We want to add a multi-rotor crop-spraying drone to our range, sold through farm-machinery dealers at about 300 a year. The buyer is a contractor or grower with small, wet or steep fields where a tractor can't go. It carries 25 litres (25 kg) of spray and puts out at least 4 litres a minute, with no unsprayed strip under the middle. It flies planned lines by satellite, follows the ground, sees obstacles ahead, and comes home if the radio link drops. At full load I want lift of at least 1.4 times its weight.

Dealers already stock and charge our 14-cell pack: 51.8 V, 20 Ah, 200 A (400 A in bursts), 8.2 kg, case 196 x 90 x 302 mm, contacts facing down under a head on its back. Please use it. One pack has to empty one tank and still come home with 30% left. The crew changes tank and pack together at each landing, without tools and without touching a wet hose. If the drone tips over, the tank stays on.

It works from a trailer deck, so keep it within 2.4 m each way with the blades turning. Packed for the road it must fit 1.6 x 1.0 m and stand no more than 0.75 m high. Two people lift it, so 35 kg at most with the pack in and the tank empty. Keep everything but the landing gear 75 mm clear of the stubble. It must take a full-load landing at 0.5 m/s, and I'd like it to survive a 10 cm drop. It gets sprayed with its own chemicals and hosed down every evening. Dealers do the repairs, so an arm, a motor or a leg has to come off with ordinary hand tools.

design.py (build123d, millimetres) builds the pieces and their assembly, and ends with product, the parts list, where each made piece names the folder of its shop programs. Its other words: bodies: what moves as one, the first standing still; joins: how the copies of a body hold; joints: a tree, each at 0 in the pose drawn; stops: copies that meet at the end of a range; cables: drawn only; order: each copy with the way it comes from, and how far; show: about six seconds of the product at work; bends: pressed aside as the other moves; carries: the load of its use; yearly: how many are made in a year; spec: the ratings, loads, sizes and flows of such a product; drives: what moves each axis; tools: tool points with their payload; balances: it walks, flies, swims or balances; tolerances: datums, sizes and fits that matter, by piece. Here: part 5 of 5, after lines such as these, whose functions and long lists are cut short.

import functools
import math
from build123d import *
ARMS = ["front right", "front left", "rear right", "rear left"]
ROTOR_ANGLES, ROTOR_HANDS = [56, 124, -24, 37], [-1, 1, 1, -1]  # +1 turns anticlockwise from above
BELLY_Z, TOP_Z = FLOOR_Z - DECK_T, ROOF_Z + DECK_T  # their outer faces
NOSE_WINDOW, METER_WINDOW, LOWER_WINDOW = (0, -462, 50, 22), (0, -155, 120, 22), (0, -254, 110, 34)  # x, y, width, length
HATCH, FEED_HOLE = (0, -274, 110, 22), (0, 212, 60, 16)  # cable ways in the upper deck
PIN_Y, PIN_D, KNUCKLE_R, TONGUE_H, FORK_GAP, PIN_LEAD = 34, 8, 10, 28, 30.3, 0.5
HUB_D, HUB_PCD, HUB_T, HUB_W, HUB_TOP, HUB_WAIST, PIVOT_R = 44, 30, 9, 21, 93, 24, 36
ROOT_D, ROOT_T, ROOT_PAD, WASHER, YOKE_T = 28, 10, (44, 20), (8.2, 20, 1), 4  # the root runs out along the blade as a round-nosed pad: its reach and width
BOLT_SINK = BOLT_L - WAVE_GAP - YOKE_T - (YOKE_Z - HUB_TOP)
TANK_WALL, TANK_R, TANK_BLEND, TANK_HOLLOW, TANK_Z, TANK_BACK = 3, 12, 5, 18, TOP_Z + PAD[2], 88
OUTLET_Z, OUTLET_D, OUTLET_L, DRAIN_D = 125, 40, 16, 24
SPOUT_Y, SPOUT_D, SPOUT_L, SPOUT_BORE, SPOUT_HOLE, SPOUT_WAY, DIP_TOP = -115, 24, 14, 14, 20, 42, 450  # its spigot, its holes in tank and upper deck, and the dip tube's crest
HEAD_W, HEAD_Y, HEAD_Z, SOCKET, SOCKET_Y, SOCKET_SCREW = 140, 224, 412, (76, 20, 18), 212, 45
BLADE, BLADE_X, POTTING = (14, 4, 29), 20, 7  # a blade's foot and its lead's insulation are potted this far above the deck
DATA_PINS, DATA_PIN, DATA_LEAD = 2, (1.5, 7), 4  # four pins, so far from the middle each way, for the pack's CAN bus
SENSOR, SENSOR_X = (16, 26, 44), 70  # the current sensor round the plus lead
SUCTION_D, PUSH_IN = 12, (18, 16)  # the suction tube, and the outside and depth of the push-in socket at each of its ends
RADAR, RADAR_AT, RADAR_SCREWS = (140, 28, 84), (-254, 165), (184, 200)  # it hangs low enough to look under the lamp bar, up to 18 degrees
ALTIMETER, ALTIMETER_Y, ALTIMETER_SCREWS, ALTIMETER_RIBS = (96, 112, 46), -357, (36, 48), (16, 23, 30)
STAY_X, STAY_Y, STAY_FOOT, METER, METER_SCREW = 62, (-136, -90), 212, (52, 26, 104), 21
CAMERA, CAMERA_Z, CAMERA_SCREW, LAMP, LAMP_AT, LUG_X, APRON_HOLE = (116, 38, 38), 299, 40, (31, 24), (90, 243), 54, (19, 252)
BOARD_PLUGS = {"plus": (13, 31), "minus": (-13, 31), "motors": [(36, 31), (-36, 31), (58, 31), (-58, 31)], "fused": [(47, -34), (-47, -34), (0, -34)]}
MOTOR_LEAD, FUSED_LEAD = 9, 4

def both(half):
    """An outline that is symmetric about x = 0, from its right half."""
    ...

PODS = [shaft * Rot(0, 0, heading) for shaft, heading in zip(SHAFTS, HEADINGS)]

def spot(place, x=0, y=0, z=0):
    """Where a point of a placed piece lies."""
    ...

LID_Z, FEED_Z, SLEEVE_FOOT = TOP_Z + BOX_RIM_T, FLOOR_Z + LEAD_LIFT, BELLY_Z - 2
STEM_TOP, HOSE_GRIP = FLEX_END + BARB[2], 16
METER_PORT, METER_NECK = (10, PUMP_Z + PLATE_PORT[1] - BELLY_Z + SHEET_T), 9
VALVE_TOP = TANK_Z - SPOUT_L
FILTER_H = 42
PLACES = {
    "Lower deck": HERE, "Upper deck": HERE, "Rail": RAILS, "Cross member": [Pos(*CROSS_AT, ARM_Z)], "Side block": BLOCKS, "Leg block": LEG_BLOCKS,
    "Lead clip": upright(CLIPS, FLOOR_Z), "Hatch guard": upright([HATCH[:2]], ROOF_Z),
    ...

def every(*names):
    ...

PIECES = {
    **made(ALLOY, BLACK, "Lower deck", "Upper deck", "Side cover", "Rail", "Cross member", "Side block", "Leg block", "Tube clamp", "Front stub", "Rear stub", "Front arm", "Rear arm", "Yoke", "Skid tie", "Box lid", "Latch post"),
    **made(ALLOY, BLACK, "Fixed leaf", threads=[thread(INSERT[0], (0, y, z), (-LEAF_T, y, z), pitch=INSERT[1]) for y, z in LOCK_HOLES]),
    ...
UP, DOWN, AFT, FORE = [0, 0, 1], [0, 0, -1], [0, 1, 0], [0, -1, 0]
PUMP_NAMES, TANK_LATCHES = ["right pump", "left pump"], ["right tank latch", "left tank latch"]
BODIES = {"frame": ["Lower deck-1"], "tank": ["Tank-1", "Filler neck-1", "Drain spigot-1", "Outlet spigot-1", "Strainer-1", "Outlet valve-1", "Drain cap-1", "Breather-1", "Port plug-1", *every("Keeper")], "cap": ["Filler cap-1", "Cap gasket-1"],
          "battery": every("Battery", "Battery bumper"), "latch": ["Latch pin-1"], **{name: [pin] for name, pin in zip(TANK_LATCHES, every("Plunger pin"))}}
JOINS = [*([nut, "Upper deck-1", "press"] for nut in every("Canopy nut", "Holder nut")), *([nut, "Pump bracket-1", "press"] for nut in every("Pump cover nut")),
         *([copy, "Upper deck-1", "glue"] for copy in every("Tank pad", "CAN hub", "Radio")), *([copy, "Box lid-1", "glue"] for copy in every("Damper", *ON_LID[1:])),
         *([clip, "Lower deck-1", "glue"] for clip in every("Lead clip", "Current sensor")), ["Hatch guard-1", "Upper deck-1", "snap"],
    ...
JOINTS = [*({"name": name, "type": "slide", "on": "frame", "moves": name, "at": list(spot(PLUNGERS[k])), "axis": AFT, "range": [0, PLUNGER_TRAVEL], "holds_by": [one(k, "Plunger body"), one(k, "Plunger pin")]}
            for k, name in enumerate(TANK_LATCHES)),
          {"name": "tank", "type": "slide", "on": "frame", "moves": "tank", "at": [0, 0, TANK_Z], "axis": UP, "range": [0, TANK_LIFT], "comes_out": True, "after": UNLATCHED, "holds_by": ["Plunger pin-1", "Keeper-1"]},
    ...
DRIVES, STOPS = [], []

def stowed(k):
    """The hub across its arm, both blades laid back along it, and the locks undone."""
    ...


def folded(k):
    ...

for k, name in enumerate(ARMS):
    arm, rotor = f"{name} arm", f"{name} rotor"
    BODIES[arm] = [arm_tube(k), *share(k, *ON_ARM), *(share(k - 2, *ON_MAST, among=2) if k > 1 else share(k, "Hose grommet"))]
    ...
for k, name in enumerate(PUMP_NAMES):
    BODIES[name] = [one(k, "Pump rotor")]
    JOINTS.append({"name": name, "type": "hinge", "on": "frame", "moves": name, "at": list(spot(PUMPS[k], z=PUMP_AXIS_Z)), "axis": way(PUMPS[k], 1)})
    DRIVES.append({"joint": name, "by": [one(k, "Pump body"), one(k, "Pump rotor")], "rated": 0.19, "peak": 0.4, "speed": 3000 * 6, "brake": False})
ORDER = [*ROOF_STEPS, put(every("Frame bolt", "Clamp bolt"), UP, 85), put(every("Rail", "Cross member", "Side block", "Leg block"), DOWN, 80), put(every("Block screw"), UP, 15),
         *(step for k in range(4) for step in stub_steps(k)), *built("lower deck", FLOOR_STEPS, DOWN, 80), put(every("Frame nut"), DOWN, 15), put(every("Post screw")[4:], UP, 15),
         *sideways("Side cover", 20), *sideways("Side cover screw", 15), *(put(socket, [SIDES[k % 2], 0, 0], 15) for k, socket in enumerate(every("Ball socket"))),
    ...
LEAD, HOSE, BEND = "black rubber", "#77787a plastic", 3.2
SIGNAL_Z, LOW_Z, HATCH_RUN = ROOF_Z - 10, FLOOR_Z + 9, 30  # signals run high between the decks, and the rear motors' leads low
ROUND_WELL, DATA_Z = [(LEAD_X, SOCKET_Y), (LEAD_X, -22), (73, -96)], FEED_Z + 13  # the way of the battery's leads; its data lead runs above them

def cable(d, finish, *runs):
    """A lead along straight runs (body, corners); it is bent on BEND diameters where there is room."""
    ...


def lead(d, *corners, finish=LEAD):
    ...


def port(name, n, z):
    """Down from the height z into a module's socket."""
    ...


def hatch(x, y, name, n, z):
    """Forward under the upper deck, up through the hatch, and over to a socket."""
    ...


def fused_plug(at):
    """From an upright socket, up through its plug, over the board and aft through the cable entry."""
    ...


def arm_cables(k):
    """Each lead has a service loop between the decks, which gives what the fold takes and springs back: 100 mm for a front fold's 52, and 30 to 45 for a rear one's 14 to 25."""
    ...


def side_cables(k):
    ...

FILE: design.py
# Rails: the battery gives 51.8 V (60.9 V full) at 200 A, 400 A in a burst, through its own main switch and fuse and the 250 A anti-spark socket. Two 4 AWG leads
#   end in ring lugs under M10 screws, on the power board's 350 A press-fit terminals; a loaded hover takes 171 A, and a few seconds of full thrust 380 A.
#   Each speed controller takes 42 A in a loaded hover and 97 A in a burst, from a latching 55 A plug (110 A in a burst) on a twin 12 AWG lead, and feeds
#   its motor through three 10 AWG leads on bullet plugs, and its pod lamp (5 V). Each pump's own driver takes 2.5 A and the power module 1 A from an XT30 outlet
#   behind a 5 A ceramic fuse, 6.3 x 32, that breaks 10 kA at 125 V DC; a short in such a branch draws about 1 kA.
#   The power module gives 5 V 3 A to the flight controller and the receiver, and 12 V 3 A to the radio, the camera, both lamps and the CAN hub.
# Signals: the flight controller commands the four speed controllers through the CAN hub, which also sets both pumps by PWM, feeds and reads both radars, and
#   gives the flow meter 5 V and counts its pulses. The camera and the whips go to the radio, the RTK antennas to the receiver. The motors are sensorless and have no brake.
# Battery: the pack reports charge, current, cell voltages and temperature through the socket's data pins; that lead passes the Hall sensor on the plus lead, which measures
#   the current a second time, and goes on to the CAN hub. The flight controller holds the draw to 380 A, which on a sagging pack still lifts 1.55 times the weight.
#   At 30% of charge, 3.6 V on a cell or 60 C it stops the pumps and returns; at 15% it lands where it is. In flight the pack's protection warns and does not switch off.
# Fail-safe: a lost link stops only the pumps. The rotors keep flying: the aircraft hovers for 3 s, then returns to its take-off point by satellite, with both radars
#   watching, lands, and disarms on the ground. With no satellite fix it comes straight down at 0.5 m/s on its terrain radar, and at 0.3 m/s for the last metre.
# Fence: the flight controller holds the aircraft to 5 m/s and to 10 m above the ground, 3 m while it sprays. Roads, houses and the crew's waiting place are marked on
#   the map before take-off; it keeps 15 m clear of them, on the way home too, and stays under 3 m within 35 m of them.
# Stop: when a speed controller reports its motor lost, the flight controller stops the other three at once, so that they can't carry the aircraft past the fence.
#   Otherwise only the hand controller's guarded kill switch, held for 2 s, disarms the rotors in the air; the main switch on the battery's head, in reach from the tail with the
#   tank in place, cuts every rail.
# The leads wear braided sleeving through each fold. No tube is touched when tank or battery is changed: suction line and meter stay shut and primed.
LINKS = [("Power module", 0, "Radio", 5, 432), ("Power module", 2, "Flight controller", 5, 440), ("Power module", 3, "CAN hub", 7, 452), ("Flight controller", 4, "CAN hub", 6, 438),
         ("Flight controller", 0, "Radio", 11, 438), ("Flight controller", 9, "Satellite receiver", 4, 438)]
CABLES = [*(run for k in range(4) for run in arm_cables(k)), *(run for k in range(2) for run in side_cables(k)),
          *(lead(3, *port(a, m, z)[::-1], *port(b, n, z)) for a, m, b, n, z in LINKS),
          lead(FUSED_LEAD, *fused_plug(BOARD_PLUGS["fused"][2])[:-1], (0, HATCH[1] - 5, FEED_Z), (0, HATCH[1] - 5, 454), *port("Power module", 1, 454)),
          cable(SUCTION_D, HOSE, ("tank", [(0, SPOUT_Y, VALVE_TOP - PUSH_IN[1]), (0, SPOUT_Y, DIP_TOP), (0, 0, DIP_TOP), (0, 0, OUTLET_Z - OUTLET_L + FILTER_H - PUSH_IN[1])])),
          lead(DATA_LEAD, (0, SOCKET_Y, TOP_Z + POTTING), (0, SOCKET_Y, DATA_Z + 4), (20, SOCKET_Y + 14, DATA_Z + 2), (40, SOCKET_Y + 8, DATA_Z), (SENSOR_X - SENSOR[0] / 2, SOCKET_Y + 8, DATA_Z)),
          lead(DATA_LEAD, (SENSOR_X + SENSOR[0] / 2, SOCKET_Y, DATA_Z), *((x, y, DATA_Z) for x, y in ROUND_WELL), (48, -136, DATA_Z), (48, -200, DATA_Z), *hatch(48, -4, "CAN hub", 11, 448)),
          lead(3, (0, SPOUT_Y - METER[1] / 2, 305), (0, METER_WINDOW[1], 305), (0, METER_WINDOW[1], SIGNAL_Z), *hatch(0, 5, "CAN hub", 8, 456)[1:]),
          lead(3, (4, RADAR_AT[0] + 10, RADAR_AT[1] + RADAR[2] / 2), (4, RADAR_AT[0] + 10, FEED_Z + 8), *hatch(5, -4, "CAN hub", 9, 446)[1:]),
          lead(3, (-4, ALTIMETER_Y + ALTIMETER[1] / 2, 305), (-4, RADAR_AT[0] + 4, 305), (-4, RADAR_AT[0] + 4, FEED_Z + 8), *hatch(-5, -4, "CAN hub", 10, 442)[1:]),
          lead(4, (0, NOSE_WINDOW[1], CAMERA_Z + CAMERA[1] / 2), (0, NOSE_WINDOW[1], 440), *port("Radio", 10, 440))]

SPIN, THRUST = 360 * 8, 235
SHOW = [{"move": {**{f"{name} rotor": hand * SPIN for name, hand in zip(ARMS, ROTOR_HANDS)}, **{name: SPIN for name in PUMP_NAMES}}, "seconds": 4, "steady": True},
        {"move": {joint: value + ROTOR_HANDS[k] * SPIN * joint.endswith("rotor") for k in range(4) for joint, value in stowed(k).items()}, "seconds": 1.2},
        {"move": {**folded(2), **folded(3)}, "seconds": 0.7}, {"move": {**folded(0), **folded(1)}, "seconds": 1.1}]

product = {
    "name": "Crop-spraying quadcopter, 25 litre class",
    "yearly": 300,
    "pieces": PIECES, "bodies": BODIES, "joins": JOINS, "joints": JOINTS, "stops": STOPS, "drives": DRIVES, "bends": [list(pair) for pair in zip(every("Ball socket"), every("Ball stud"))],
    "tools": [{"on": "Tank-1", "at": [0, -30, 420], "payload_kg": 25}],  # the rated load; the tank holds 25.3 litres under its filler's lip
    "balances": True,
    "cables": CABLES, "order": ORDER, "show": SHOW,
    # Both blade bolts fit closely in hub and yoke, so each pair of holes is bored in one set-up
    "tolerances": {"Hub": {"general": "ISO 2768-mK", "features": [{"at": [x, y, HUB_TOP - BOLT_SINK / 2], "d": PIN_D, "size": "H7", "position": 0.02} for x, y in both([(PIVOT_R, 0)])]},
                   "Yoke": {"general": "ISO 2768-mK", "features": [{"at": [x, y, YOKE_T / 2], "d": PIN_D, "size": "H7", "position": 0.02} for x, y in both([(PIVOT_R, 0)])]}},
    "carries": [{"on": ["Tank-1"], "newtons": 245}],
    "spec": {"grams": 27700, "volts": 51.8, "watts": 8900,
             "loads": [{"on": hub, "newtons": THRUST, "way": UP} for hub in ("Hub-1", "Hub-3")],
             "flows": [{"of": "water", "bar": 0.05, "in": [0, 0, TANK_Z], "out": list(spot(PLACES["Flow meter"][0], METER_PORT[0], 2 - METER[1] / 2 - METER_NECK, METER_PORT[1])), "bore": 6},
                       {"of": "water", "bar": 3.5, "in": list(spot(PODS[0], z=STEM_TOP - 2)), "out": list(spot(PLACES["Nozzle tip"][0], z=0.5)), "bore": 1.5}]},
}
